**Background**

We are a start-up that sells a small robot controller to hobbyists and coding clubs. To get it into users' hands we need a tracked robot chassis that carries the controller and drives on indoor floors. Users already own toy-brick rubber tracks and want to use them.

**Goals**

- Drive forward and back, and turn on the spot.
- Carry 0.2 kg, a controller and four AA cells, on a flat deck of at least 110 x 50 mm.
- Reach 0.08 m/s on a level floor at 6 V.
- Clear loose objects 5 mm high and cross a 10 mm door sill.
- Let a user change a track or a motor with screwdrivers only.

**Constraints**

- Volume: 50 a year.
- Cost: at most 60 euros a base for material and bought parts, and 300 euros in all for tooling.
- Maker: a two-person filament-printing workshop with hand drills and no metalworking machines.
- Storage tray: 150 mm long, 125 mm wide, 45 mm high, with the controller and cells packed separately.
- Mass: at most 300 g without payload.
- Tracks, two: endless, 34 links, 21 mm wide, 283.5 mm round the middle of a 0.8 mm band, unstretched. Outside, each link has a rib 2 mm high. Inside, it has a bar 1.1 mm high and on that a central lug 10.4 mm wide, 3 mm high and 2.2 mm thick.
- Controller: two outputs for three-way sockets at 2.54 mm pitch, each giving a 1 to 2 ms pulse at 50 Hz. The supply is 6 V and 2.5 A in all.
- Handling: 100 N from a hand on the middle of the deck, and a 50 N upward knock at the middle of any wheel's width.
- Environment: dry rooms up to 35 °C.

The designer's answer:

**What the tracks must pull**

I assume 0.24 kg for the base. With the payload, the weight is 0.44 kg x 9.81 = 4.3 N. The worst pull comes when one track carries everything on a sill. At a friction of 0.8 that is 3.4 N.

Turning on the spot drags the tracks sideways. Over 93.6 mm of ground contact and 89 mm between track centres, each track needs 0.8 x 4.3 x 93.6 / 4 / 89 = 0.9 N. The sill therefore sets the torque, and handling sets the strength.

**Motors the controller can drive directly**

The controller sends servo pulses. Plain gearmotors would need a driver board as well, so I use continuous-rotation servos, one for each track.

At the sprocket's pitch radius of 16.25 mm, 3.4 N asks for 0.055 N m. A micro servo stalls at about 0.15 N m, and a third of that, 0.05 N m, is all I count on steadily. A standard servo stalls at 0.4 N m and gives 0.13 N m on the same rule. Two draw 2 A at stall, inside the 2.5 A supply. At 315 degrees a second the ground speed is 5.5 rad/s x 16.25 mm = 89 mm/s, so the wheel can sit directly on the output.

**Fitting two servos between the tracks**

Each servo case is 40.4 x 20 x 36.7 mm, with the output 10.1 mm from one end. Stood on end at axle height, its top would be 18.65 - 10.1 + 40.4 = 49 mm up, above the 45 mm tray. So it lies flat, 20 mm high.

Two servos back to back at one end need 2 x 36.7 mm of case, 2 x 7.4 mm out to the wheels and 2 x 22 mm of wheel. That makes 132 mm, and the tray allows 125. I put them at opposite corners, where they overlap across the body. The box is then 60 mm wide and the base 111 mm over the wheels. The tub is also the same after a half turn, so both sides share every piece.

**Wheel size from ground clearance**

The track's pitch and the servo settle the wheel. Half a servo and a 2.4 mm floor reach 12.4 mm below the axle. Eleven sprocket teeth would put the axle 17.3 mm up and leave 4.9 mm of clearance. Twelve put it at 18.65 mm and leave 6.25 mm.

The other 22 links form two straight runs, with the end axles 93.6 mm apart. The loop is then 289.3 mm as fitted, a stretch of 2%. For rubber of about 6 MPa stiffness that gives 21 x 0.8 x 6 x 0.02 = 2 N in each run.

Each side has a middle wheel as well. Without it, a sill under the middle needs only 4 x 2 N x 6 mm / 93.6 mm = 0.5 N to push the lower run up by all the clearance, and the floor of the tub lands on it. The middle wheel carries the body there, but between two wheels the floor can still touch.

**Teeth, because friction isn't enough**

A smooth wheel with half a turn of wrap, a friction of 0.5 and 4 N shared by the two runs pulls only 2.6 N. The sill needs 3.4 N. So the drive wheel has teeth that push the lugs.

All wheels are spools. The track's bars ride on two drums, and the lugs run in the waist between them with 0.6 mm on each side, which keeps the track on.

**Wheels held from one side only**

Outer side plates would support both ends of each axle, but they would trap the endless tracks. I hang the wheels on the body, so a track stretches on from outside.

Each idler turns on a stock 4.5 mm steel spacer tube, clamped by an M3 screw into a captive lock nut. Plain bores cost less than ball bearings and suit this speed. Tightening to 0.25 N m above the nut's drag gives about 0.25 / (0.2 x 0.003) = 420 N. A 50 N knock acts 11.2 mm out from the tube's foot, a moment of 0.56 N m. The clamp resists tipping up to 420 N x 2.15 mm = 0.90 N m.

The end axle stands in a slot and can slide 2 mm outward, which takes up 4 mm of a long or stretched track. A sprung tensioner would add parts for the same job.

The drive wheel hangs on the servo's own bush, 16.8 mm beyond its collar. The track's pull puts 4 N x 16.8 mm = 0.07 N m on the bush, and a knock 0.84 N m. An outer bearing would cure that at the cost of the open side. This stays open: the servo's maker must state what the bush can take, and if that is less, the wheel needs a detachable outer bearing.

**Printing at fifty a year**

Even a 3,000 euro mould is ten times the tooling limit, and it adds 60 euros to each of a year's bases. A folded box and lid of 1 mm steel has about 24,000 mm² of sheet and weighs 190 g. Printed ones come to about 60 g, and the steel would take the base past 300 g. The workshop can't fold sheet anyway, and the servo cradles would be extra pieces.

So the tub, lid and six wheels are printed in PLA. It softens at about 55 °C, well above a 35 °C room.

Printing shapes the pieces:

- The tub prints floor down. Its rounded ends lean out by at most 43 degrees from upright, so they need no support.
- The lid prints with its deck on the bed and its posts upward.
- The wheels print on their inner faces, with 45 degree flanks at the waist.
- Bores that must fit are drilled.

**A deck without screw heads**

Raised heads on top would stand in the payload's way, and flush ones would fill the corner holes. Four posts under the lid reach down to seats in the tub's corners, and countersunk screws come up from below. Pads under the lid hold the servos on the floor. The deck is 130 x 60 mm with five 3 mm holes.

**Leads, assembly and service**

Each servo lead leaves through a notch in an end wall, clear of the tracks, and a tongue on the lid closes the notch above it. No lead crosses a moving joint.

Inner washers and nuts go into the tub first. The servos drop in from above with their ears in slots, and one screw clamps each outer ear. The idlers follow on their axles.

Each drive wheel is screwed to its servo horn from behind and pushed onto the spline. The central screw then goes in through the wheel's open bore. The tracks are stretched on, and the lid comes last.

To change a servo, the user removes the lid, one track, one drive wheel and one ear screw. The captive nuts need no spanner.

**Check against the brief**

- Driving and turning: torque met. The sill needs 0.055 N m on one side and turning 0.015 N m a side, against 0.13.
- Payload and deck: met, 0.2 kg on 130 x 60 mm, where 110 x 50 mm is asked. The deck lies 5 mm below the tracks' tops, so wider equipment needs spacers.
- Speed: 89 mm/s without load, against 80. To be tested with the payload; if it falls short, faster servos are needed.
- Clearance: met, 6.25 mm over objects of 5 mm.
- Sill: to be tested. The ribs' crests lead the body's ends by only 0.45 mm, and between ribs the body can touch first. The floor can also drag on the sill between two wheels, where each lower run yields at 4 x 2 N x 6 mm / 46.8 mm = 1 N. If the base hangs up, the tub's lower ends and the servo ears' corners must be cut back, or small rollers added between the wheels.
- Tray: met, with the leads folded onto the deck. The base is 131 mm long, or 135 mm with both end axles slid out, 111 mm wide and 37.3 mm high, in a tray of 150 x 125 x 45 mm.
- Mass: estimated at 240 g, against 300. To be weighed with a solid lid.
- Tracks: they fit at the sizes given. I will measure real ones before printing a batch.
- Controller: met. The leads carry the right sockets and draw 2 A of the 2.5 A at stall.
- Hand load: the lid sees 100 x 56 / 4 = 1,400 N mm. If a 60 mm length of it shares that, less the 3 mm hole, the section is 57 x 3² / 6 = 85 mm³ and the stress 16 MPa. The hole's edge sees about 2.2 times that, 36 MPa, against about 50 for solid PLA, so the lid must be printed solid. The printed lid and the servo bushes are to be tested.
- Knock: the idlers' clamp holds when tight, 0.90 N m against 0.56. PLA creeps under the washers, so the axle screws need retightening before the clamp falls to 0.56 / 0.00215 = 260 N. The drive wheels' bushes are to be tested.
- Room temperature: PLA stays firm at 35 °C. How fast the clamped joints creep is to be tested; if too fast, metal spacers must carry the clamp through the wall.
- Service: met, screwdrivers only.
- Cost: printing without moulds, stock spacers, plain bearings and shared pieces serve it. Tooling is met, with only drills to buy out of the 300 euros. The parts are still to be priced against 60 euros a base.

Horns differ between servo makes, so the spigot and hole circle must be checked against the servo bought.

design.py (build123d, millimetres) builds the pieces and their assembly, and ends with product, the parts list, where each made piece names the folder of its shop programs. Its other words: bodies: what moves as one, the first standing still; joints: a tree, each at 0 in the pose drawn; couples: gears, screws, belts and cables; rolls: how it runs on the floor; cables: drawn only; order: each copy with the way it comes from, and how far; show: about six seconds of the product at work; along: threaded on before the wire is fixed; in_place: wound, tied or threaded where it sits; carries: the load of its use; yearly: how many are made in a year; spec: the ratings, loads, sizes and flows of such a product; drives: what moves each axis; tools: tool points with their payload.

FILE: design.py
"""Printed tank base on two toy-brick rubber tracks, each driven by a continuous-rotation servo.

X runs along the tracks and the near track lies at -Y. The base is the same after a half turn
about Z, so sizes are given for the near side and both sides share every piece.
"""
import math

from build123d import *


# Running gear
TRACK_Y = 44.5  # centre line of each track
WHEEL_D = 29.5
WHEEL_W = 22
DRUM_W = 5.2  # each of the two drums that the track's bars ride on
WAIST_DEPTH = 3.6  # between the drums, with flanks at 45 degrees
DISH_D = 26
DISH_DEPTH = 4.6
RIM_BREAK = 0.3  # on both edges of the outer rim
RECESS_D = 7  # round the screw head in the dish
IDLER_HUB_D = 9
IDLER_BORE = 4.6  # drilled
TEETH = 12
TOOTH_TIP_D = 29
TOOTH_TIP_R = 0.5
TOOTH_GAP_D = 6  # round seat, wide enough for a lug's swing to pass the teeth's tips
LUG_ROOM = 0.5  # under a seated lug's tip
HORN_SEAT = (8.4, 1.4)  # across and deep, drilled to centre the sprocket on the horn's spigot
WHEEL_PILOT_DEPTH = 9
EDGE = 0.4  # chamfer on bed edges and at the mouths of bores
LEAD_IN = 0.8  # chamfer where one print slides into or round another part
PLAY = 0.3  # between a print and what it locates

# Track
TRACK_W = 21
LINKS = 34  # cross ribs round the loop
# The wheels stretch the loop by 2 %, which keeps about 2 N in each run: enough for all that the floor's grip can pull
FREE_LOOP = 283.5  # round the middle of the band, as sold
TAKE_UP = 2  # each end axle slides out this far in its slot for a track that is long or has set
BAND_T = 0.8
RIB_BASE = 3.5
RIB_CREST = 2.3
RIB_H = 2
RIB_END_H = 0.7  # at the track's edges
RIB_FLAT = 9  # level length of the crest
BAR_W = 2.2
BAR_H = 1.1
LUG_L = 10.4  # across the track, where it stands on the bar
LUG_H = 3
LUG_TIP_W = 1.6
RIDGES = 7  # fine ridges between two bars
RIDGE_W = 0.45
RIDGE_H = 0.2
RIDGE_PITCH = 0.8

# Servo: standard hobby size with a 25-tooth output
SERVO_L = 40.4
SERVO_W = 20
SERVO_NOSE = 10.1  # from the output to the nearer end of the case
SERVO_UP = 10  # case top above the ears' underside
SERVO_DOWN = 26.7  # case bottom below the ears' underside
SERVO_SEAMS = (-22.5, -3.5)  # between bottom cover, middle and gear cover
SEAM = 0.25
SERVO_CORNER_R = 1
CASE_SCREW_GRID = (35, 15)
CASE_SCREW_HEAD = (3, 0.6)  # across, high
EARS_L = 54.5
EAR_W = 18
EAR_T = 2.5
EAR_CORNER_R = 2
EAR_HOLE_D = 4.4
EAR_MOUTH = 2.6  # each hole is open toward the ear's end
EAR_PITCH = (49.5, 10)
COLLAR_D = 13
COLLAR_H = 1.6
GEAR_COVER_D = 10
GEAR_COVER_X = -8
SPLINE_D = 5.9
SPLINE_H = 3.8
SPLINE_TEETH = 25
SPLINE_GROOVE = (0.6, 0.3)
OUTPUT_SUNK = 2  # the output's journal in the collar
OUTPUT_TAP_DEPTH = 4.8
GROMMET = (4, 6, 3.4)  # long, wide, thick
GROMMET_UP = 4  # above the case bottom
HORN_D = 23  # the round horn from the servo's bag
HORN_T = 2
HORN_HUB_D = 8.3
HORN_BORE = 3.2
HORN_LIFT = 0.5  # above the collar
HORN_SPIGOT = (6.2, 1)  # bore and height of the rim round the screw's head
HORN_HOLES = 4
HORN_HOLE_D = 2.3
HORN_HOLE_CIRCLE = 14

# Body
BODY_L = 130
BODY_W = 60
WALL = 2
FLOOR_T = 2.4
HEADROOM = 0.4  # over the servos
LID_T = 3
LID_HOLE_D = 3
LID_HOLE_INSET = 5
POST_D = 5.5
POST_ROOM = 0.5  # round a post in the tub's corner
POST_SEAT_Z = -5.4  # top of the block that each post stands on, from the axles' height
POST_SEAT_T = 2.8  # from a post's foot down to the face of its screw's head
SERVO_PAD = (6, 30)  # under the lid, on each end of a servo's case
LIP_W = 1.2
LIP_H = 2
SIDE_LIP = (-5, 55)  # from and to along a side wall
END_LIP = (10, 21)  # from and to along an end wall
TONGUE = (7, 3)  # thickness at its root and at its tip
SERVO_BLOCK_DEPTH = (14, 5)  # behind the outer ear and behind the inner one
EAR_SLOT_W = 2.7
EAR_PILOT_D = 2.8
EAR_PILOT_DEPTH = 11.5
BULKHEAD_H = 16
FLOOR_RIB_H = 6
SHAFT_OPENING = (13.5, 7.2)  # how far it reaches past the axis toward the middle, and below it
SHAFT_OPENING_R = 5
HORN_RELIEF = (20, 1)  # across and deep, where the heads of the wheel screws pass the wall
SERVO_WALL_T = 3.4  # the side wall in front of a servo
LEAD_NOTCH_W = 5
AXLE_BOSS = (13, 10)  # wide, and deep from the wall's outside
AXLE_BOSS_TOP = 6  # above the axle
AXLE_PAD_D = 10  # on the wall's outside, under the outer washer
AXLE_HOLE_D = 3.2
NUT_SLOT_W = 5.7
WASHER_SEAT = 2.5  # from the wall's outside to the inner washer

# Idler axles: a screw draws a stock spacer tube and two wide washers against the wall
SLEEVE_D = 4.5
SLEEVE_BORE = 3.2
SLEEVE_L = 16
SLEEVE_EDGE = 0.1
SLEEVE_LEAD = 0.2  # chamfer of the bore, on which the screw's head centres
WASHER = (3.2, 9, 0.8)  # ISO 7093 M3: bore, outside, thickness
END_PLAY = 0.2  # of an idler, toward the washer and again toward the screw's head

# Fasteners
M3 = 3
M3_CLEAR = 3.4
M3_HEAD_D = 5.6
M3_HEAD_H = 2.4
FLAT_HEAD = (5.5, 0.4)  # countersunk M3 head: across, and the height of its rim
SCREW_SLOT = (0.9, 0.8)  # wide, deep
THREAD_CHAMFER = 0.35
NUT_AF = 5.5
NUT_H = 4
NUT_HEX_H = 2.4
NUT_INSERT_D = 5.2
AXLE_SCREW_L = 30
HORN_SCREW_L = 6
EAR_SCREW = (3.5, 13, 6.6, 2.9)  # thread, length, head, head height
WHEEL_SCREW = (2.2, 9.5, 4.2, 1.8)  # thread, length, head, head height
LID_SCREW = (2.2, 13, 3.8)  # thread, length, head
LID_SCREW_HOLES = (2.4, 4.1)  # for its shank and its head
SMALL_PILOT_D = 1.75  # for the wheel screws and the lid screws
SLOT_TURN = 25

# Leads
WIRE_D = 1.3
PIN_PITCH = 2.54
PLUG = (14, 7.9, 2.7)  # three-way servo plug
PLUG_KEY = 0.6  # bevel on two edges
PLUG_WIRE_WAY = (3, 1.6)  # deep, square
PLUG_PIN_WAY = (6, 0.8)  # deep, square
PLUG_WINDOW = (3, 1.4, 0.5)  # for each contact's latch

# Sizes that follow
WHEEL_R = WHEEL_D / 2
WAIST_R = WHEEL_R - WAIST_DEPTH
BAND_R = WHEEL_R + BAR_H  # inside of the band round a wheel
PITCH_R = BAND_R + BAND_T / 2
LINK_PITCH = 2 * math.pi * PITCH_R / TEETH  # of the sprocket, and of the track as fitted
AXLE_PITCH = (LINKS - TEETH) * LINK_PITCH / 4  # from the middle axle to each end axle
WRAP = math.pi * PITCH_R
LOOP = LINKS * LINK_PITCH
GAP_CIRCLE_R = WHEEL_R - LUG_H - LUG_ROOM + TOOTH_GAP_D / 2
AXLE_Z = BAND_R + BAND_T + RIB_H
WHEEL_Y = TRACK_Y - WHEEL_W / 2  # inner faces of the wheels
DRIVE_X = -AXLE_PITCH
IDLER_XS = (0, AXLE_PITCH)
NOSE_R = BODY_L / 2 - AXLE_PITCH  # the lower ends of the tub stay inside the tracks
FLOOR_TOP = -SERVO_W / 2  # heights in the tub count from the axles
TUB_BOTTOM = FLOOR_TOP - FLOOR_T
TUB_TOP = SERVO_W / 2 + HEADROOM
LID_TOP = AXLE_Z + TUB_TOP + LID_T
ROOM_H = TUB_TOP - FLOOR_TOP
POST_L = TUB_TOP - POST_SEAT_Z
POST_GRID = (BODY_L - 2 * LID_HOLE_INSET, BODY_W - 2 * LID_HOLE_INSET)
SERVO_MID = SERVO_NOSE - SERVO_L / 2
SERVO_X = DRIVE_X - SERVO_MID  # middle of the case in the tub
EAR_SCREW_AT = (SERVO_X - EAR_PITCH[0] / 2, EAR_PITCH[1] / 2)  # upper hole of the outer ear
SPLINE_TOP = SERVO_UP + COLLAR_H + SPLINE_H
HORN_TOP = SPLINE_TOP + HORN_T
EAR_Y = WHEEL_Y - HORN_TOP  # the face that the ears bear on
LEAD_Y = SERVO_DOWN - GROMMET_UP - EAR_Y
LEAD_X = AXLE_PITCH + SERVO_NOSE + GROMMET[0]
SLEEVE_Y = WHEEL_Y - END_PLAY
AXLE_PAD_Y = SLEEVE_Y - WASHER[2]
INNER_WASHER_Y = BODY_W / 2 - WASHER_SEAT
NUT_Y = INNER_WASHER_Y - WASHER[2]
HEAD_APEX_Y = SLEEVE_Y + SLEEVE_L - SLEEVE_BORE / 2 - SLEEVE_LEAD  # of the cone under an axle screw's head
AXLE_HEAD_Y = HEAD_APEX_Y + FLAT_HEAD[0] / 2 + FLAT_HEAD[1]

SIDES = (Rot(0, 0, 0), Rot(0, 0, 180))  # near, far
ON_BASE = (Align.CENTER, Align.CENTER, Align.MIN)
HANGING = (Align.CENTER, Align.CENTER, Align.MAX)


def side_plane(side, y):
    """Upright plane y out from the tub's middle on that side, facing outward."""
    return Plane(side * Location((0, -y, 0), (90, 0, 0)))


def on_axle(side, x, y, turn=0, z=0):
    """Place at axle height, x along that side and y out from the middle, with Z pointing outward."""
    return side * Location((x, -y, AXLE_Z + z), (90, 0, 0)) * Rot(0, 0, turn)


def on_loop(run):
    """Place on the track's pitch line, that far round from the middle of the top run, with Y outward."""
    way, run = (1, run) if run <= LOOP / 2 else (-1, LOOP - run)
    top = min(run, AXLE_PITCH)
    wrapped = min(run - top, WRAP)
    bottom = run - top - wrapped
    return Pos(way * (bottom - top), 0) * Rot(0, 0, way * math.degrees(wrapped / PITCH_R)) * Pos(0, PITCH_R)


# Made pieces


def hull_section(inset=0):
    """The tub from the side, that far inside its skin and with no floor yet: each lower end is rounded about its axle."""
    with BuildSketch() as section:
        SlotCenterToCenter(2 * AXLE_PITCH, 2 * (NOSE_R - inset))
        Rectangle(BODY_L - 2 * inset, NOSE_R, align=(Align.CENTER, Align.MIN))
    return section.sketch


def make_tub():
    """Origin: in the middle, at axle height."""
    inner_l, inner_w = BODY_L - 2 * WALL, BODY_W - 2 * WALL
    bay_l = SERVO_L + 2 * PLAY
    bay_start, bay_end = SERVO_X - bay_l / 2, SERVO_X + bay_l / 2
    wall_y = SERVO_WALL_T - BODY_W / 2
    slot_y = -EAR_Y - EAR_SLOT_W
    seat_l = 2 * LID_HOLE_INSET
    opening_x = DRIVE_X + SHAFT_OPENING[0]
    cradle_y = SERVO_DOWN - EAR_Y + LEAD_IN + WALL / 2
    travels = (0, TAKE_UP)  # of the middle axle and the end axle
    pad_h = AXLE_PAD_Y - BODY_W / 2
    washer_slot_w = WASHER[1] + PLAY
    with BuildPart() as tub:
        with BuildSketch(Plane.XY.offset(TUB_BOTTOM)):
            Rectangle(BODY_L, BODY_W)
        extrude(amount=TUB_TOP - TUB_BOTTOM)
        chamfer(tub.edges().filter_by(Axis.X).group_by(Axis.Z)[0], EDGE)

        # Room inside, eased round the lid's posts
        with BuildSketch(Plane.XZ):
            add(hull_section(WALL))
            with Locations((0, FLOOR_TOP)):
                Rectangle(BODY_L, ROOM_H, align=(Align.CENTER, Align.MIN), mode=Mode.INTERSECT)
        extrude(amount=inner_w / 2, both=True, mode=Mode.SUBTRACT)
        chamfer(tub.faces().sort_by(Axis.Z)[-1].inner_wires()[0].edges(), EDGE)
        with Locations((0, 0, POST_SEAT_Z)), GridLocations(*POST_GRID, 2, 2):
            Cylinder(POST_D / 2 + POST_ROOM, POST_L, align=ON_BASE, mode=Mode.SUBTRACT)

        # A block in each corner raises the post's seat clear of the rounded end
        with Locations((0, 0, FLOOR_TOP)), GridLocations(POST_GRID[0], BODY_W / 2 - slot_y, 2, 2):
            Box(seat_l, BODY_W / 2 + slot_y, POST_SEAT_Z - FLOOR_TOP, align=ON_BASE)

        # A block at each end of the servo's bay, and a thicker wall in front of it
        with PolarLocations(0, 2):
            with Locations((-BODY_L / 2, -EAR_Y, FLOOR_TOP)):
                Box(BODY_L / 2 + bay_start, SERVO_BLOCK_DEPTH[0], ROOM_H, align=Align.MIN)
            with Locations((bay_end, -BODY_W / 2, FLOOR_TOP)):
                Box(-bay_end - AXLE_BOSS[0] / 2, BODY_W / 2 - EAR_Y + SERVO_BLOCK_DEPTH[1], ROOM_H, align=Align.MIN)
            with Locations((bay_start, -BODY_W / 2, FLOOR_TOP)):
                Box(bay_l, SERVO_WALL_T, ROOM_H, align=Align.MIN)

        # Bulkhead to the opposite wall, and the cradle's rib behind the servo
        with PolarLocations(0, 2):
            with Locations((bay_end, -EAR_Y, FLOOR_TOP)):
                Box(WALL, inner_w / 2 + EAR_Y, BULKHEAD_H, align=Align.MIN)
            with Locations(((bay_end - inner_l / 2) / 2, cradle_y, FLOOR_TOP)):
                Box(inner_l / 2 + bay_end, WALL, FLOOR_RIB_H, align=ON_BASE)

        # Axle bosses; a rib ties the middle ones to each other, and each end one to the cradle
        for x, travel, rib_end in zip(IDLER_XS, travels, (0, cradle_y)):
            with PolarLocations(0, 2), Locations((x + travel / 2, -BODY_W / 2, FLOOR_TOP)):
                Box(AXLE_BOSS[0] + travel, AXLE_BOSS[1], AXLE_BOSS_TOP - FLOOR_TOP, align=(Align.CENTER, Align.MIN, Align.MIN))
                Box(WALL, BODY_W / 2 - rib_end, FLOOR_RIB_H, align=(Align.CENTER, Align.MIN, Align.MIN))

        # Both lower ends are rounded, so that the tracks meet a sill first
        with BuildSketch(Plane.XZ):
            add(hull_section())
        extrude(amount=BODY_W, both=True, mode=Mode.INTERSECT)

        for side in SIDES:
            # Bay for the servo; its corner of the tub is open above the post's seat
            with Locations(side):
                with Locations((bay_start, wall_y, FLOOR_TOP)):
                    Box(bay_l, -wall_y, ROOM_H, align=Align.MIN, mode=Mode.SUBTRACT)
                with Locations((DRIVE_X, -EAR_Y, POST_SEAT_Z)):
                    Box(BODY_W / 2, BODY_W / 2, POST_L, align=(Align.MAX, Align.MAX, Align.MIN), mode=Mode.SUBTRACT)

            # Both ears drop into a slot; lead-ins for them and for the case
            with BuildSketch(Plane(side * Plane.YZ.offset(-BODY_L / 2).location)):
                with Locations((slot_y + EAR_SLOT_W / 2, FLOOR_TOP)):
                    Rectangle(EAR_SLOT_W, ROOM_H, align=(Align.CENTER, Align.MIN))
                with Locations((slot_y + EAR_SLOT_W / 2, TUB_TOP)):
                    Trapezoid(EAR_SLOT_W + 2 * LEAD_IN, LEAD_IN, 45, rotation=180, align=(Align.CENTER, Align.MIN))
            extrude(amount=BODY_L / 2 + SERVO_X + EARS_L / 2 + PLAY, mode=Mode.SUBTRACT)
            with BuildSketch(side_plane(side, -wall_y)):
                with Locations((SERVO_X, TUB_TOP)):
                    Trapezoid(bay_l + 2 * LEAD_IN, LEAD_IN, 45, rotation=180, align=(Align.CENTER, Align.MIN))
            extrude(amount=wall_y, mode=Mode.SUBTRACT)

            # Pilot for the screw that clamps the outer ear, on the servo's 49.5 x 10 pattern
            with Locations(side_plane(side, EAR_Y)), Locations(EAR_SCREW_AT):
                CounterSinkHole(EAR_PILOT_D / 2, EAR_PILOT_D / 2 + EDGE, EAR_PILOT_DEPTH, 90)

            # Opening for the servo's output, and room for the heads behind the horn
            with BuildSketch(side_plane(side, BODY_W / 2)):
                with Locations((opening_x, -SHAFT_OPENING[1])):
                    RectangleRounded(opening_x + BODY_L / 2 - seat_l, 2 * ROOM_H, SHAFT_OPENING_R, align=(Align.MAX, Align.MIN))
            extrude(amount=-SERVO_WALL_T, mode=Mode.SUBTRACT)
            with Locations(side_plane(side, BODY_W / 2)), Locations((DRIVE_X, 0)):
                Cylinder(HORN_RELIEF[0] / 2, HORN_RELIEF[1], align=HANGING, mode=Mode.SUBTRACT)

            # Pads for the outer washers, and pockets that the inner ones drop into
            for x, travel in zip(IDLER_XS, travels):
                with BuildSketch(side_plane(side, BODY_W / 2)):
                    with Locations((x + travel / 2, 0)):
                        SlotOverall(AXLE_PAD_D + 2 * pad_h + travel, AXLE_PAD_D + 2 * pad_h)
                extrude(amount=pad_h, taper=45)
                with BuildSketch(side_plane(side, INNER_WASHER_Y)):
                    with Locations((x + travel / 2, 0)):
                        SlotOverall(washer_slot_w + travel, washer_slot_w)
                        Rectangle(washer_slot_w + travel, AXLE_BOSS_TOP, align=(Align.CENTER, Align.MIN))
                extrude(amount=-(WASHER[2] + PLAY), mode=Mode.SUBTRACT)

            # Middle axle hole, and the end axle's slot: the track draws that axle to the inner end, where the pitch is true
            with Locations(side_plane(side, AXLE_PAD_Y)):
                CounterSinkHole(AXLE_HOLE_D / 2, AXLE_HOLE_D / 2 + PLAY, AXLE_BOSS[1] + pad_h, 90)
            with BuildSketch(side_plane(side, AXLE_PAD_Y)):
                with Locations((AXLE_PITCH + TAKE_UP / 2, 0)):
                    SlotCenterToCenter(TAKE_UP, M3_CLEAR)
            extrude(amount=-(AXLE_BOSS[1] + pad_h), mode=Mode.SUBTRACT)

            # ISO 10511 M3 lock nuts: the middle one drops in, the end one slides in a channel that keeps it from turning
            with BuildSketch(side_plane(side, NUT_Y)):
                RegularPolygon(NUT_SLOT_W / 2, 6, major_radius=False, rotation=30)
                Rectangle(NUT_SLOT_W, AXLE_BOSS_TOP, align=(Align.CENTER, Align.MIN))
                with Locations((0, AXLE_BOSS_TOP)):
                    Trapezoid(NUT_SLOT_W + 2 * EDGE, EDGE, 45, rotation=180, align=(Align.CENTER, Align.MIN))
                with Locations((AXLE_PITCH + TAKE_UP, 0)):
                    RegularPolygon(NUT_SLOT_W / 2, 6, major_radius=False)
                    Rectangle(AXLE_BOSS[0] / 2 + TAKE_UP, NUT_SLOT_W, align=(Align.MAX, Align.CENTER))
                with Locations((AXLE_PITCH - AXLE_BOSS[0] / 2, 0)):
                    Trapezoid(NUT_SLOT_W + 2 * EDGE, EDGE, 45, rotation=-90, align=(Align.CENTER, Align.MIN))
            extrude(amount=-(NUT_H + PLAY), mode=Mode.SUBTRACT)

            # Notch for the lead in the end wall
            with BuildSketch(Plane(side * Plane.YZ.offset(-BODY_L / 2).location)):
                with Locations((LEAD_Y, 0)):
                    Circle(LEAD_NOTCH_W / 2)
                    Rectangle(LEAD_NOTCH_W, ROOM_H, align=(Align.CENTER, Align.MIN))
            extrude(amount=WALL + LEAD_IN, mode=Mode.SUBTRACT)

        # The lid's screws come from below and are sunk inside the rounded ends
        shank_r, head_r = LID_SCREW_HOLES[0] / 2, LID_SCREW_HOLES[1] / 2
        with Locations(Location((0, 0, POST_SEAT_Z - POST_SEAT_T), (180, 0, 0))), GridLocations(*POST_GRID, 2, 2):
            Cylinder(shank_r, POST_SEAT_T, align=HANGING, mode=Mode.SUBTRACT)
            with Locations((0, 0, head_r - LID_SCREW[2] / 2)):
                Cone(shank_r, head_r, head_r - shank_r, align=HANGING, mode=Mode.SUBTRACT)
                Cylinder(head_r, ROOM_H, align=ON_BASE, mode=Mode.SUBTRACT)
    return tub.part


def make_lid():
    """Origin: in the middle of the plate's underside. It is printed on its top face."""
    tongue_l = TUB_TOP - LEAD_NOTCH_W / 2
    with BuildPart() as lid:
        # Plate; its top edge is broken because it lies on the bed
        Box(BODY_L, BODY_W, LID_T, align=ON_BASE)
        chamfer(lid.edges().group_by(Axis.Z)[-1], PLAY)

        # Corner posts reach down to the tub's seats and take its screws
        with GridLocations(*POST_GRID, 2, 2):
            Cylinder(POST_D / 2, POST_L, align=HANGING)
            Cone(POST_D / 2, POST_D / 2 + PLAY, PLAY, align=HANGING)
        chamfer(lid.edges().group_by(Axis.Z)[0], EDGE)

        # Lips locate it and prop the walls' upper edges
        lip_in = WALL + PLAY + LIP_W / 2
        with BuildSketch():
            with PolarLocations(0, 2):
                with Locations((sum(SIDE_LIP) / 2, lip_in - BODY_W / 2)):
                    Rectangle(SIDE_LIP[1] - SIDE_LIP[0], LIP_W)
                with Locations((lip_in - BODY_L / 2, sum(END_LIP) / 2)):
                    Rectangle(LIP_W, END_LIP[1] - END_LIP[0])
        extrude(amount=-LIP_H)

        # Pads hold each servo down on the tub's floor
        with PolarLocations(0, 2), Locations((SERVO_X, (SERVO_DOWN - SERVO_UP) / 2 - EAR_Y)):
            with GridLocations(SERVO_L - 2 * SERVO_PAD[0], 0, 2, 1):
                Box(*SERVO_PAD, HEADROOM, align=HANGING)

        # Wedge-shaped tongues close the notches above the leads
        for side in SIDES:
            with BuildSketch(Plane(side * Location((-BODY_L / 2, LEAD_Y, 0), (90, 0, 0)))):
                Polygon((0, 0), (0, -tongue_l), (TONGUE[1], -tongue_l), (TONGUE[0], 0), align=None)
            extrude(amount=LEAD_NOTCH_W / 2 - PLAY, both=True)
        for depth in (LIP_H, tongue_l):
            chamfer(lid.edges().filter_by_position(Axis.Z, -depth - 0.01, -depth + 0.01), PLAY)

        # Five holes; the corner ones run on through the posts as pilots for the screws
        with Locations((0, 0, LID_T)):
            Hole(LID_HOLE_D / 2)
            with GridLocations(*POST_GRID, 2, 2):
                Cylinder(LID_HOLE_D / 2, LID_T - LEAD_IN, align=HANGING, mode=Mode.SUBTRACT)
        with GridLocations(*POST_GRID, 2, 2):
            Cone(SMALL_PILOT_D / 2, LID_HOLE_D / 2, LEAD_IN, align=ON_BASE, mode=Mode.SUBTRACT)
        with Locations(Location((0, 0, -POST_L), (180, 0, 0))), GridLocations(*POST_GRID, 2, 2):
            CounterSinkHole(SMALL_PILOT_D / 2, SMALL_PILOT_D / 2 + PLAY, POST_L, 90)
    return lid.part


def wheel_section():
    """Half section of a spool with a dished outer face; the inner face lies at zero."""
    with BuildSketch() as section:
        Polygon((0, 0), (WHEEL_R, 0), (WHEEL_R, DRUM_W), (WAIST_R, DRUM_W + WAIST_DEPTH),
                (WAIST_R, WHEEL_W - DRUM_W - WAIST_DEPTH), (WHEEL_R, WHEEL_W - DRUM_W), (WHEEL_R, WHEEL_W),
                (DISH_D / 2, WHEEL_W), (DISH_D / 2, WHEEL_W - DISH_DEPTH), (0, WHEEL_W - DISH_DEPTH), align=None)
        chamfer(section.vertices().group_by(Axis.Y)[0].sort_by(Axis.X)[-1], EDGE)
        chamfer(section.vertices().group_by(Axis.Y)[-1], RIM_BREAK)
    return section.sketch


def inner_dish_section():
    """Ring hollow between hub and rim on the inner face, roofed at 45 degrees so that its roof needs no support."""
    hub_r, rim_r = IDLER_HUB_D / 2, DISH_D / 2
    roof = min((rim_r - hub_r - LEAD_IN) / 2, DISH_DEPTH - WALL)
    with BuildSketch() as section:
        Polygon((hub_r, 0), (rim_r, 0), (rim_r, DISH_DEPTH - roof), (rim_r - roof, DISH_DEPTH),
                (hub_r + roof, DISH_DEPTH), (hub_r, DISH_DEPTH - roof), align=None)
    return section.sketch


def make_idler_wheel():
    """Origin: in the middle of the inner face."""
    dish_floor = WHEEL_W - DISH_DEPTH
    recess_apex = HEAD_APEX_Y - END_PLAY - WHEEL_Y
    with BuildPart() as wheel:
        with BuildSketch(Plane.XZ):
            add(wheel_section())
            add(inner_dish_section(), mode=Mode.SUBTRACT)
        revolve(axis=Axis.Z)

        # Bore that runs on the sleeve, and the countersunk recess in which the screw's head keeps the wheel on
        with Locations((0, 0, dish_floor)):
            Hole(IDLER_BORE / 2)
            Hole(RECESS_D / 2, dish_floor - recess_apex - RECESS_D / 2)
        with Locations((0, 0, recess_apex)):
            Cone(0, RECESS_D / 2, RECESS_D / 2, align=ON_BASE, mode=Mode.SUBTRACT)
        Cone(IDLER_BORE / 2 + EDGE, IDLER_BORE / 2, EDGE, align=ON_BASE, mode=Mode.SUBTRACT)
    return wheel.part


def make_drive_wheel():
    """Origin: in the middle of the flat inner face, which is screwed to the servo's horn."""
    seat_r, seat_depth = HORN_SEAT[0] / 2, HORN_SEAT[1]
    with BuildPart() as wheel:
        with BuildSketch(Plane.XZ):
            add(wheel_section())
        revolve(axis=Axis.Z)

        # Teeth across the waist, with round seats for the track's lugs and rounded tips
        with BuildSketch(Plane.XY.offset(DRUM_W)) as teeth:
            Circle(TOOTH_TIP_D / 2)
            with PolarLocations(GAP_CIRCLE_R, TEETH, start_angle=180 / TEETH):
                Circle(TOOTH_GAP_D / 2, mode=Mode.SUBTRACT)
            fillet(teeth.vertices().group_by(lambda v: round(math.hypot(v.X, v.Y), 2))[-1], TOOTH_TIP_R)
        extrude(amount=WHEEL_W - 2 * DRUM_W)

        # Open bore, through which the horn's own screw goes in
        with Locations((0, 0, WHEEL_W - DISH_DEPTH)):
            CounterSinkHole(RECESS_D / 2, RECESS_D / 2 + PLAY, counter_sink_angle=90)

        # Seat for the horn's spigot, and pilots for the screws that come through the horn
        with Locations((0, 0, seat_depth)):
            Cone(seat_r, RECESS_D / 2, seat_r - RECESS_D / 2, align=ON_BASE, mode=Mode.SUBTRACT)
        with Locations(Rot(180, 0, 0)):
            CounterSinkHole(seat_r, seat_r + PLAY, seat_depth, 90)
            with PolarLocations(HORN_HOLE_CIRCLE / 2, HORN_HOLES):
                CounterSinkHole(SMALL_PILOT_D / 2, SMALL_PILOT_D / 2 + PLAY, WHEEL_PILOT_DEPTH, 90)
    return wheel.part


# Bought pieces


def make_axle_sleeve():
    """Stock spacer tube, the journal of an idler. Its length sets the end play. Origin: in the middle of its foot."""
    with BuildPart() as sleeve:
        Cylinder(SLEEVE_D / 2, SLEEVE_L, align=ON_BASE)
        chamfer(sleeve.edges().filter_by(GeomType.CIRCLE), SLEEVE_EDGE)
        Hole(SLEEVE_BORE / 2)
        chamfer(sleeve.edges().filter_by(GeomType.CIRCLE).sort_by(SortBy.RADIUS)[:2], SLEEVE_LEAD)
    return sleeve.part


def make_axle_washer():
    bore, outside, thickness = WASHER
    with BuildPart() as washer:
        Cylinder(outside / 2, thickness, align=ON_BASE)
        Hole(bore / 2)
    return washer.part


def make_track():
    """Rubber loop as it lies stretched on the wheels. Origin: on the middle axle, in the middle of its width."""
    out, half_w = BAND_T / 2, TRACK_W / 2
    with BuildPart() as cleat:
        # Outer rib, ramping down to both edges
        with BuildSketch():
            Polygon((-RIB_BASE / 2, 0), (RIB_BASE / 2, 0), (RIB_BASE / 2, out), (RIB_CREST / 2, out + RIB_H),
                    (-RIB_CREST / 2, out + RIB_H), (-RIB_BASE / 2, out), align=None)
        extrude(amount=half_w, both=True)
        with BuildSketch(Plane.ZY):
            Polygon((-half_w, 0), (half_w, 0), (half_w, out + RIB_END_H), (RIB_FLAT / 2, out + RIB_H),
                    (-RIB_FLAT / 2, out + RIB_H), (-half_w, out + RIB_END_H), align=None)
        extrude(amount=RIB_BASE, both=True, mode=Mode.INTERSECT)

        # Inner bar, and on it the lug that guides and is driven
        Box(BAR_W, out + BAR_H, TRACK_W, align=(Align.CENTER, Align.MAX, Align.CENTER))
        with BuildSketch(Plane.XZ.offset(out + BAR_H)):
            Rectangle(BAR_W, LUG_L)
        with BuildSketch(Plane.XZ.offset(out + BAR_H + LUG_H)):
            Rectangle(LUG_TIP_W, LUG_L - 2 * LUG_H)
        loft(ruled=True)

    ridge_runs = [(k + 0.5) * LINK_PITCH + (i - (RIDGES - 1) / 2) * RIDGE_PITCH for k in range(LINKS) for i in range(RIDGES)]
    with BuildPart() as track:
        with BuildSketch(Plane.XY.offset(-half_w)):
            SlotCenterToCenter(2 * AXLE_PITCH, 2 * (PITCH_R + out))
            SlotCenterToCenter(2 * AXLE_PITCH, 2 * (PITCH_R - out), mode=Mode.SUBTRACT)
            with Locations(*map(on_loop, ridge_runs)):
                Rectangle(RIDGE_W, out + RIDGE_H, align=(Align.CENTER, Align.MAX))
        extrude(amount=TRACK_W)
        with Locations(*[on_loop(k * LINK_PITCH) for k in range(LINKS)]):
            add(cleat.part)
    return track.part


def make_servo_case():
    """Holds motor, four gear stages, output bush and driver board. Origin: on the output's axis, under the ears."""
    with BuildPart() as case:
        with BuildSketch(Plane.XY.offset(-SERVO_DOWN)):
            with Locations((SERVO_MID, 0)):
                RectangleRounded(SERVO_L, SERVO_W, SERVO_CORNER_R)
        extrude(amount=SERVO_DOWN + SERVO_UP)
        with BuildSketch(*[Plane.XY.offset(z) for z in SERVO_SEAMS]):
            with Locations((SERVO_MID, 0)):
                Rectangle(SERVO_L + SEAM, SERVO_W + SEAM)
                RectangleRounded(SERVO_L - 2 * SEAM, SERVO_W - 2 * SEAM, SERVO_CORNER_R, mode=Mode.SUBTRACT)
        extrude(amount=SEAM, mode=Mode.SUBTRACT)
        with BuildSketch():
            with Locations((SERVO_MID, 0)):
                RectangleRounded(EARS_L, EAR_W, EAR_CORNER_R)
                with GridLocations(*EAR_PITCH, 2, 2):
                    Circle(EAR_HOLE_D / 2, mode=Mode.SUBTRACT)
                with GridLocations(EARS_L, EAR_PITCH[1], 2, 2):
                    Rectangle(EAR_HOLE_D, EAR_MOUTH, mode=Mode.SUBTRACT)
        extrude(amount=EAR_T)
        with BuildSketch(Plane.XY.offset(SERVO_UP)):
            Circle(COLLAR_D / 2)
            with Locations((GEAR_COVER_X, 0)):
                Circle(GEAR_COVER_D / 2)
        extrude(amount=COLLAR_H)
        with Locations((0, 0, SERVO_UP + COLLAR_H)):
            Hole(SPLINE_D / 2 + 0.05, OUTPUT_SUNK)

        # Heads of the four case screws, sunk in the bottom cover
        with Locations((SERVO_MID, 0, -SERVO_DOWN)), GridLocations(*CASE_SCREW_GRID, 2, 2):
            Cylinder(CASE_SCREW_HEAD[0] / 2 + SEAM, CASE_SCREW_HEAD[1], align=ON_BASE, mode=Mode.SUBTRACT)
            Cylinder(CASE_SCREW_HEAD[0] / 2, CASE_SCREW_HEAD[1], align=ON_BASE)

        # Grommet that grips the lead
        with Locations((SERVO_NOSE + GROMMET[0] / 2, 0, GROMMET_UP - SERVO_DOWN)):
            Box(*GROMMET)
            Box(GROMMET[0], 3 * WIRE_D + 0.2, WIRE_D + 0.2, mode=Mode.SUBTRACT)
    return case.part


def make_servo_output():
    with BuildPart() as output:
        with Locations((0, 0, SPLINE_TOP)):
            Cylinder(SPLINE_D / 2, SPLINE_H + OUTPUT_SUNK, align=HANGING)
            with PolarLocations(SPLINE_D / 2, SPLINE_TEETH):
                Box(*SPLINE_GROOVE, SPLINE_H - EDGE, align=HANGING, mode=Mode.SUBTRACT)
            Hole(M3 / 2, OUTPUT_TAP_DEPTH)
    return output.part


def make_servo_horn():
    """The round horn as it comes with the servo. Origin: that of the servo."""
    foot = SERVO_UP + COLLAR_H + HORN_LIFT
    spigot_bore, spigot_h = HORN_SPIGOT
    with BuildPart() as horn:
        with Locations((0, 0, foot)):
            Cylinder(HORN_HUB_D / 2, HORN_TOP + spigot_h - foot, align=ON_BASE)
        with BuildSketch(Plane.XY.offset(HORN_TOP)):
            Circle(HORN_D / 2)
            with PolarLocations(HORN_HOLE_CIRCLE / 2, HORN_HOLES):
                Circle(HORN_HOLE_D / 2, mode=Mode.SUBTRACT)
        extrude(amount=-HORN_T)

        # The screw's head lies inside the spigot and clamps the web straight onto the spline's end
        with Locations((0, 0, HORN_TOP)):
            Cylinder(spigot_bore / 2, spigot_h, align=ON_BASE, mode=Mode.SUBTRACT)

        # Socket for the 25-tooth spline
        with BuildSketch(Plane.XY.offset(foot)):
            Circle(SPLINE_D / 2 + 0.03)
            with PolarLocations(SPLINE_D / 2, SPLINE_TEETH):
                Rectangle(SPLINE_GROOVE[0] - 0.1, SPLINE_GROOVE[1] - 0.04, mode=Mode.SUBTRACT)
        extrude(amount=SPLINE_TOP - foot, mode=Mode.SUBTRACT)
        Hole(HORN_BORE / 2)
    return horn.part


def make_lead_plug():
    """Keyed three-way servo plug for 0.64 pins at 2.54. Origin: under the middle of the wires' end."""
    length, _, height = PLUG
    with BuildPart() as plug:
        Box(*PLUG, align=(Align.MIN, Align.CENTER, Align.MIN))
        chamfer(plug.edges().filter_by(Axis.X).group_by(Axis.Z)[0], PLUG_KEY)
        with GridLocations(0, PIN_PITCH, 1, 3):
            for end, (depth, square) in ((0, PLUG_WIRE_WAY), (length, PLUG_PIN_WAY)):
                with Locations((end, 0, height / 2)):
                    Box(2 * depth, square, square, mode=Mode.SUBTRACT)
            with Locations((length / 2, 0, height)):
                Box(*PLUG_WINDOW, align=HANGING, mode=Mode.SUBTRACT)
    return plug.part


def cross_recess(top, span):
    """Cutter for a cross recess that wide, in a head that ends at top."""
    with BuildPart() as recess:
        with BuildSketch(Plane.XZ, Plane.YZ):
            with Locations((0, top)):
                Trapezoid(span, 0.45 * span, 55, rotation=180, align=(Align.CENTER, Align.MIN))
        extrude(amount=0.11 * span, both=True)
    return recess.part


def pan_screw(d, length, head_d, head_h, point=0):
    """Pan head screw with a plain head; a tapping screw has a point."""
    with BuildPart() as screw:
        Cylinder(head_d / 2, head_h, align=ON_BASE)
        fillet(screw.edges().group_by(Axis.Z)[-1], 0.55 * head_h)
        Cylinder(d / 2, length - point, align=HANGING)
        if point:
            with Locations((0, 0, -length)):
                Cone(d / 10, d / 2, point, align=ON_BASE)
        else:
            chamfer(screw.edges().group_by(Axis.Z)[0], THREAD_CHAMFER)
    return screw.part


def cross_screw(d, length, head_d, head_h, point=0):
    with BuildPart() as screw:
        add(pan_screw(d, length, head_d, head_h, point))
        add(cross_recess(head_h, 0.65 * head_d), mode=Mode.SUBTRACT)
    return screw.part


def flat_screw():
    """Countersunk axle screw with a plain head. Origin: in the middle of the head's face."""
    head_r, rim = FLAT_HEAD[0] / 2, FLAT_HEAD[1]
    with BuildPart() as screw:
        with BuildSketch(Plane.XZ):
            Polygon((0, 0), (0, -AXLE_SCREW_L), (M3 / 2, -AXLE_SCREW_L), (M3 / 2, M3 / 2 - head_r - rim), (head_r, -rim), (head_r, 0), align=None)
        revolve(axis=Axis.Z)
        chamfer(screw.edges().group_by(Axis.Z)[0], THREAD_CHAMFER)
    return screw.part


def make_end_axle_screw():
    with BuildPart() as screw:
        add(flat_screw())
        add(cross_recess(0, 0.65 * FLAT_HEAD[0]), mode=Mode.SUBTRACT)
    return screw.part


def make_middle_axle_screw():
    with BuildPart() as screw:
        add(flat_screw())
        Box(2 * FLAT_HEAD[0], *SCREW_SLOT, align=HANGING, mode=Mode.SUBTRACT)
    return screw.part


def make_horn_screw():
    return cross_screw(M3, HORN_SCREW_L, M3_HEAD_D, M3_HEAD_H)


def make_ear_screw():
    return cross_screw(*EAR_SCREW, point=0.8 * EAR_SCREW[0])


def make_wheel_screw():
    return cross_screw(*WHEEL_SCREW, point=0.8 * WHEEL_SCREW[0])


def make_lid_screw():
    """Countersunk tapping screw. Origin: in the middle of the head's face."""
    d, length, head_d = LID_SCREW
    with BuildPart() as screw:
        with BuildSketch(Plane.XZ):
            Polygon((0, 0), (0, -length), (d / 10, -length), (d / 2, 0.8 * d - length), (d / 2, (d - head_d) / 2), (head_d / 2, 0), align=None)
        revolve(axis=Axis.Z)
        add(cross_recess(0, 0.55 * head_d), mode=Mode.SUBTRACT)
    return screw.part


def make_axle_nut():
    """Lock nut with a nylon insert. Origin: in the middle of its bearing face."""
    corner_r = NUT_AF / math.sqrt(3)
    with BuildPart() as nut:
        Cylinder(corner_r + 0.1, NUT_HEX_H, align=ON_BASE)
        chamfer(nut.edges().filter_by(GeomType.CIRCLE), THREAD_CHAMFER + 0.1)
        with BuildSketch():
            RegularPolygon(corner_r, 6)
        extrude(amount=NUT_HEX_H, mode=Mode.INTERSECT)
        Cylinder(NUT_INSERT_D / 2, NUT_H, align=ON_BASE)
        fillet(nut.edges().group_by(Axis.Z)[-1], EDGE)
        Hole(M3 / 2)
    return nut.part


# Each lead's way: place, heading, climb, and how far the ribbon has twisted from upright.
LEFT_LEAD = [((-LEAD_X + 2, LEAD_Y, AXLE_Z), 180, 0, 0), ((-BODY_L / 2, LEAD_Y, AXLE_Z), 180, 0, 10),
             ((-71, 5.5, 19), 190, 20, 50), ((-78, 5.5, 24.5), 180, 44, 52), ((-86, 5.5, 32.5), 180, 40, 52),
             ((-106, 2, 34), 205, -30, 80), ((-116, -12, 12), 255, -55, 90), ((-116, -32, PLUG[2] / 2), 270, 0, 90)]
RIGHT_LEAD = [((LEAD_X - 2, -LEAD_Y, AXLE_Z), 0, 0, 0), ((BODY_L / 2, -LEAD_Y, AXLE_Z), 0, 0, 10),
              ((73, -LEAD_Y, 18.5), 0, 5, 35), ((86, -LEAD_Y, 21.5), 0, 12, 45), ((106, -3, 21), 30, -20, 70),
              ((116, 14, 8), 80, -35, 90), ((116, 32, PLUG[2] / 2), 90, 0, 90)]
WIRE_COLOURS = {1: "#f59a1e plastic", 0: "#d23c32 plastic", -1: "#7a4a38 plastic"}  # signal, supply, ground


def wire(lead, lane):
    """Points and directions of one wire of a flat lead; the wires fan out to the plug's pitch at its end."""
    through = []
    for station in lead:
        place, heading, climb, twist = station
        frame = Pos(place) * Rot(0, 0, heading) * Rot(0, -climb, 0) * Rot(-twist, 0, 0)
        spacing = PIN_PITCH if station is lead[-1] else WIRE_D
        through.append(["frame", list((frame * Pos(0, 0, lane * spacing)).position), list(frame.x_axis.direction)])
    return through


def plug_place(lead):
    (x, y, _), heading, *_ = lead[-1]
    return Location((x, y, 0), (0, 0, heading)) * Pos(-1, 0, 0)

if __name__ == "__main__":
    tub, lid, drive_wheel, idler_wheel, sleeve = make_tub(), make_lid(), make_drive_wheel(), make_idler_wheel(), make_axle_sleeve()
    track, case, output, horn, plug = make_track(), make_servo_case(), make_servo_output(), make_servo_horn(), make_lead_plug()
    end_screw, middle_screw, horn_screw = make_end_axle_screw(), make_middle_axle_screw(), make_horn_screw()
    ear_screw, wheel_screw, lid_screw, nut, washer = make_ear_screw(), make_wheel_screw(), make_lid_screw(), make_axle_nut(), make_axle_washer()
    servos = [on_axle(side, DRIVE_X, EAR_Y, 180) for side in SIDES]
    idlers = [(side, x) for side in SIDES for x in IDLER_XS]
    under_floor = Location((0, 0, AXLE_Z + POST_SEAT_Z - POST_SEAT_T), (180, 0, 0))
    behind_horns = [place * Location((0, 0, SPLINE_TOP), (180, 0, 0)) for place in servos]
    assembly = Compound(children=[
        Location((0, 0, AXLE_Z)) * tub,  # Tub-1
        Location((0, 0, AXLE_Z + TUB_TOP)) * lid,  # Lid-1
        *[under_floor * place * lid_screw for place in GridLocations(*POST_GRID, 2, 2)],  # Lid screw
        *[place * case for place in servos],  # Servo case
        *[place * output for place in servos],  # Servo output
        *[place * horn for place in servos],  # Servo horn
        *[on_axle(side, EAR_SCREW_AT[0], EAR_Y + EAR_T, z=EAR_SCREW_AT[1]) * ear_screw for side in SIDES],  # Ear screw
        *[on_axle(side, DRIVE_X, WHEEL_Y) * drive_wheel for side in SIDES],  # Drive wheel
        *[place * hole * wheel_screw for place in behind_horns for hole in PolarLocations(HORN_HOLE_CIRCLE / 2, HORN_HOLES)],  # Wheel screw
        *[on_axle(side, DRIVE_X, WHEEL_Y) * horn_screw for side in SIDES],  # Horn screw
        *[on_axle(side, x, WHEEL_Y) * idler_wheel for side, x in idlers],  # Idler wheel
        *[on_axle(side, x, SLEEVE_Y) * sleeve for side, x in idlers],  # Axle sleeve
        *[on_axle(side, x, y) * washer for y in (AXLE_PAD_Y, NUT_Y) for side, x in idlers],  # Axle washer
        *[on_axle(side, IDLER_XS[0], AXLE_HEAD_Y, SLOT_TURN) * middle_screw for side in SIDES],  # Middle axle screw
        *[on_axle(side, IDLER_XS[1], AXLE_HEAD_Y, SLOT_TURN) * end_screw for side in SIDES],  # End axle screw
        *[on_axle(side, x, NUT_Y, turn) * Rot(180, 0, 0) * nut for side in SIDES for x, turn in zip(IDLER_XS, (30, 0))],  # Axle nut
        *[on_axle(side, 0, TRACK_Y) * track for side in SIDES],  # Track
        *[plug_place(lead) * plug for lead in (LEFT_LEAD, RIGHT_LEAD)],  # Lead plug
    ])

SERVO = "hobby servo standard 40 g, turns on and on, 0.4 N m"
STALL_TORQUE = 0.4  # N m at 6 V
SERVO_SPEED = 315  # degrees a second at 6 V without load: 89 mm/s over the ground
PAYLOAD = 0.2  # kg: a controller and four AA cells on the lid
HAND_FORCE = 100  # N, leaning on the lid
KNOCK = 50  # N, on one wheel
SIDE_NAMES = (("near", 1, -1), ("far", 2, 1))  # name, number of its copies, sign of Y
# Each idler: joint, number of its copies, axle screw, number of its side, sign of Y, X on the near side
IDLERS = [(f"{name} {kind} idler", 2 * n - 1 + k, f"{kind.title()} axle screw-{n}", n, out, IDLER_XS[k])
          for name, n, out in SIDE_NAMES for k, kind in enumerate(("middle", "end"))]
WHEEL_SCREWS = {n: [f"Wheel screw-{HORN_HOLES * n - k}" for k in range(HORN_HOLES)] for _, n, _ in SIDE_NAMES}
AXLE_SCREW = {"material": "steel", "finish": "zinc steel", "grams": 1.6,
              "threads": [{"male": True, "d": M3, "pitch": 0.5, "from": [0, 0, (M3 - FLAT_HEAD[0]) / 2 - FLAT_HEAD[1]], "to": [0, 0, -AXLE_SCREW_L]}]}

product = {
    "name": "Tank base for toy-brick rubber tracks",
    "yearly": 50,
    "pieces": {
        "Tub": {"folder": "tub", "material": "PLA", "finish": "black plastic"},
        "Lid": {"folder": "lid", "material": "PLA", "finish": "black plastic"},
        "Drive wheel": {"folder": "drive_wheel", "material": "PLA", "finish": "#bcc62e plastic"},
        "Idler wheel": {"folder": "idler_wheel", "material": "PLA", "finish": "#bcc62e plastic"},
        "Axle sleeve": {"bought": f"round spacer M3 x {SLEEVE_L}, plain, bore {SLEEVE_BORE}, outside {SLEEVE_D}, stainless steel", "material": "stainless steel", "finish": "stainless steel", "grams": 1},
        "Axle washer": {"bought": "large or penny washer ISO7093 M3, 9 x 0.8, zinc steel", "material": "mild steel", "finish": "zinc steel", "grams": 0.35},
        "Track": {"bought": f"toy-brick rubber track, endless toothed belt, {LINKS} treads, {TRACK_W} wide, {FREE_LOOP} round unstretched", "material": "rubber", "finish": "#45464e rubber", "grams": 15},
        "Servo case": {"bought": SERVO, "material": "pa6, glass-filled", "finish": "black plastic", "grams": 40.8},
        "Servo output": {"bought": SERVO, "material": "brass", "finish": "brass", "grams": 1.2,
                         "threads": [{"male": False, "d": M3, "pitch": 0.5, "from": [0, 0, SPLINE_TOP], "to": [0, 0, SPLINE_TOP - OUTPUT_TAP_DEPTH]}]},
        "Servo horn": {"bought": f"round horn for a 25-tooth spline, {HORN_D} across, {HORN_HOLES} holes on a {HORN_HOLE_CIRCLE} circle", "material": "pom", "finish": "black plastic", "grams": 1.3},
        "Lead plug": {"bought": "supply and signal plug, JR type, keyed, 3 ways at 2.54 mm, 6 V 3 A", "material": "pa6", "finish": "black plastic", "grams": 0.5},
        # The axle screws are drawn up to 0.25 N m above the lock nut's drag: 420 N, which is 9 MPa under the washers
        "Middle axle screw": {"bought": f"slotted countersunk screw ISO2009 M3x{AXLE_SCREW_L}", **AXLE_SCREW},
        "End axle screw": {"bought": f"cross-recessed countersunk screw ISO7046 M3x{AXLE_SCREW_L}", **AXLE_SCREW},
        "Horn screw": {"bought": f"pan head screw ISO7045 M3x{HORN_SCREW_L} with DIN 267-28 locking patch", "material": "steel", "finish": "zinc steel", "grams": 0.7,
                       "threads": [{"male": True, "d": M3, "pitch": 0.5, "from": [0, 0, 0], "to": [0, 0, -HORN_SCREW_L]}]},
        "Ear screw": {"bought": f"TAPPING {EAR_SCREW[0]}x{EAR_SCREW[1]}"},
        "Wheel screw": {"bought": f"TAPPING {WHEEL_SCREW[0]}x{WHEEL_SCREW[1]}"},
        "Lid screw": {"bought": f"countersunk tapping screw ISO7050 ST{LID_SCREW[0]}x{LID_SCREW[1]}", "material": "steel", "finish": "blackened steel", "grams": 0.3,
                      "threads": [{"male": True, "d": LID_SCREW[0], "pitch": -0.8, "from": [0, 0, (LID_SCREW[0] - LID_SCREW[2]) / 2], "to": [0, 0, -LID_SCREW[1]]}]},
        "Axle nut": {"bought": "ISO10511 M3"},
    },
    "bodies": {
        "frame": ["Tub-1"],
        **{f"{name} sprocket": [f"{piece}-{n}" for piece in ("Drive wheel", "Servo output", "Servo horn", "Horn screw")] + WHEEL_SCREWS[n] for name, n, _ in SIDE_NAMES},
        **{f"{joint} wheel": [f"Idler wheel-{i}"] for joint, i, *_ in IDLERS},
    },
    "joints": [
        *[{"name": f"{name} drive", "type": "hinge", "on": "frame", "moves": f"{name} sprocket", "at": [-out * DRIVE_X, out * TRACK_Y, AXLE_Z], "axis": [0, 1, 0]}
          for name, _, out in SIDE_NAMES],
        *[{"name": joint, "type": "hinge", "on": "frame", "moves": f"{joint} wheel", "at": [-out * x, out * TRACK_Y, AXLE_Z], "axis": [0, 1, 0]}
          for joint, _, _, _, out, x in IDLERS],
    ],
    "couples": [{"follows": joint, "drive": f"{SIDE_NAMES[n - 1][0]} drive", "between": [f"Idler wheel-{i}", f"Drive wheel-{n}"], "belt": f"Track-{n}"}
                for joint, i, _, n, _, _ in IDLERS],
    "drives": [{"joint": f"{name} drive", "by": [f"Servo case-{n}", f"Servo output-{n}"], "rated": round(STALL_TORQUE / 3, 2), "peak": STALL_TORQUE, "speed": SERVO_SPEED, "brake": False}
               for name, n, _ in SIDE_NAMES],
    # The wheels never touch the floor: they roll inside the tracks, whose pitch radius is 16.25 against the drums' 14.75
    "rolls": {"along": [1, 0, 0], "wheels": [[f"{name} drive", f"Drive wheel-{n}"] for name, n, _ in SIDE_NAMES]},
    "tools": [{"on": "Lid-1", "at": [0, 0, LID_TOP], "payload_kg": PAYLOAD}],
    "carries": [{"on": ["Lid-1"], "newtons": round(PAYLOAD * 9.81)}],
    # Supply rail: 4.8 to 6 V, 2 A with both servos stalled; each servo has its own pair of wires.
    # Battery, 3 A fuse, switch and controller are the user's, beyond the two plugs.
    # Near motor: H-bridge on the board in Servo case-1, reached by the left lead (Lead plug-1), 1 A at stall.
    # Far motor: H-bridge on the board in Servo case-2, reached by the right lead (Lead plug-2), 1 A at stall.
    # Each lead: brown ground, red supply, orange pulse of 1 to 2 ms at 50 Hz; 0.14 mm2 wires, good for 2 A.
    # The base has no brake, encoder, sensor or stop button: a servo stands at 1.5 ms, without pulses, or unplugged.
    "cables": [{"d": WIRE_D, "finish": colour, "through": wire(lead, lane)} for lead in (LEFT_LEAD, RIGHT_LEAD) for lane, colour in WIRE_COLOURS.items()],
    "order": [
        {"put": ["Tub-1"]},
        {"put": [f"Axle washer-{len(IDLERS) + i}" for _, i, *_ in IDLERS], "from": [0, 0, 1], "travel": 20},
        *[{"put": [f"Axle nut-{i}"], **({"path": [[out * AXLE_BOSS[0], 0, 0], [0, 0, 20]]} if x else {"from": [0, 0, 1], "travel": 20})}
          for _, i, _, _, out, x in IDLERS],
        *[step for _, n, out in SIDE_NAMES for step in (
            {"put": [f"Servo case-{n}", f"Servo output-{n}", f"Lead plug-{n}"], "from": [0, 0, 1], "travel": 30},  # the plug comes crimped on the lead
            {"put": [f"Ear screw-{n}"], "from": [0, out, 0], "travel": 35})],
        *[step for joint, i, screw, _, out, _ in IDLERS for step in (
            {"group": f"{joint} axle", "steps": [
                {"put": [screw]},
                *[{"put": [f"{piece}-{i}"], "from": [0, -out, 0], "travel": 35} for piece in ("Axle sleeve", "Idler wheel", "Axle washer")]]},
            {"put": [f"@{joint} axle"], "from": [0, out, 0], "travel": 20})],
        *[step for name, n, out in SIDE_NAMES for step in (
            {"group": f"{name} wheel with horn", "steps": [
                {"put": [f"Drive wheel-{n}"]},
                {"put": [f"Servo horn-{n}"], "from": [0, -out, 0], "travel": 10},
                {"put": WHEEL_SCREWS[n], "from": [0, -out, 0], "travel": 15}]},
            {"put": [f"@{name} wheel with horn"], "from": [0, out, 0], "travel": 15},
            {"put": [f"Horn screw-{n}"], "from": [0, out, 0], "travel": 30},
            {"put": [f"Track-{n}"], "in_place": "wound"})],  # an endless loop, stretched over the rims from outside
        {"put": ["Lid-1"], "from": [0, 0, 1], "travel": 30},
        {"put": [f"Lid screw-{k}" for k in range(1, 5)], "from": [0, 0, -1], "travel": 20},
    ],
    "show": [{"move": {"roll": 160}, "seconds": 3}, {"move": {"roll": 0}, "seconds": 3}],
    # The loads are the servos' stall torque and two short handling loads; the payload is the only lasting one.
    "spec": {"grams": 240, "volts": 6, "loads": [
        *[{"joint": f"{name} drive", "newton_metres": STALL_TORQUE} for name, *_ in SIDE_NAMES],
        {"on": "Lid-1", "newtons": HAND_FORCE, "way": [0, 0, -1], "at": [0, 0, LID_TOP]},
        *[{"on": wheel, "newtons": KNOCK, "way": [0, 0, 1], "at": [x, -TRACK_Y, AXLE_Z - WAIST_R]}
          for wheel, x in zip(("Drive wheel-1", "Idler wheel-1", "Idler wheel-2"), (DRIVE_X, *IDLER_XS))]]},
}
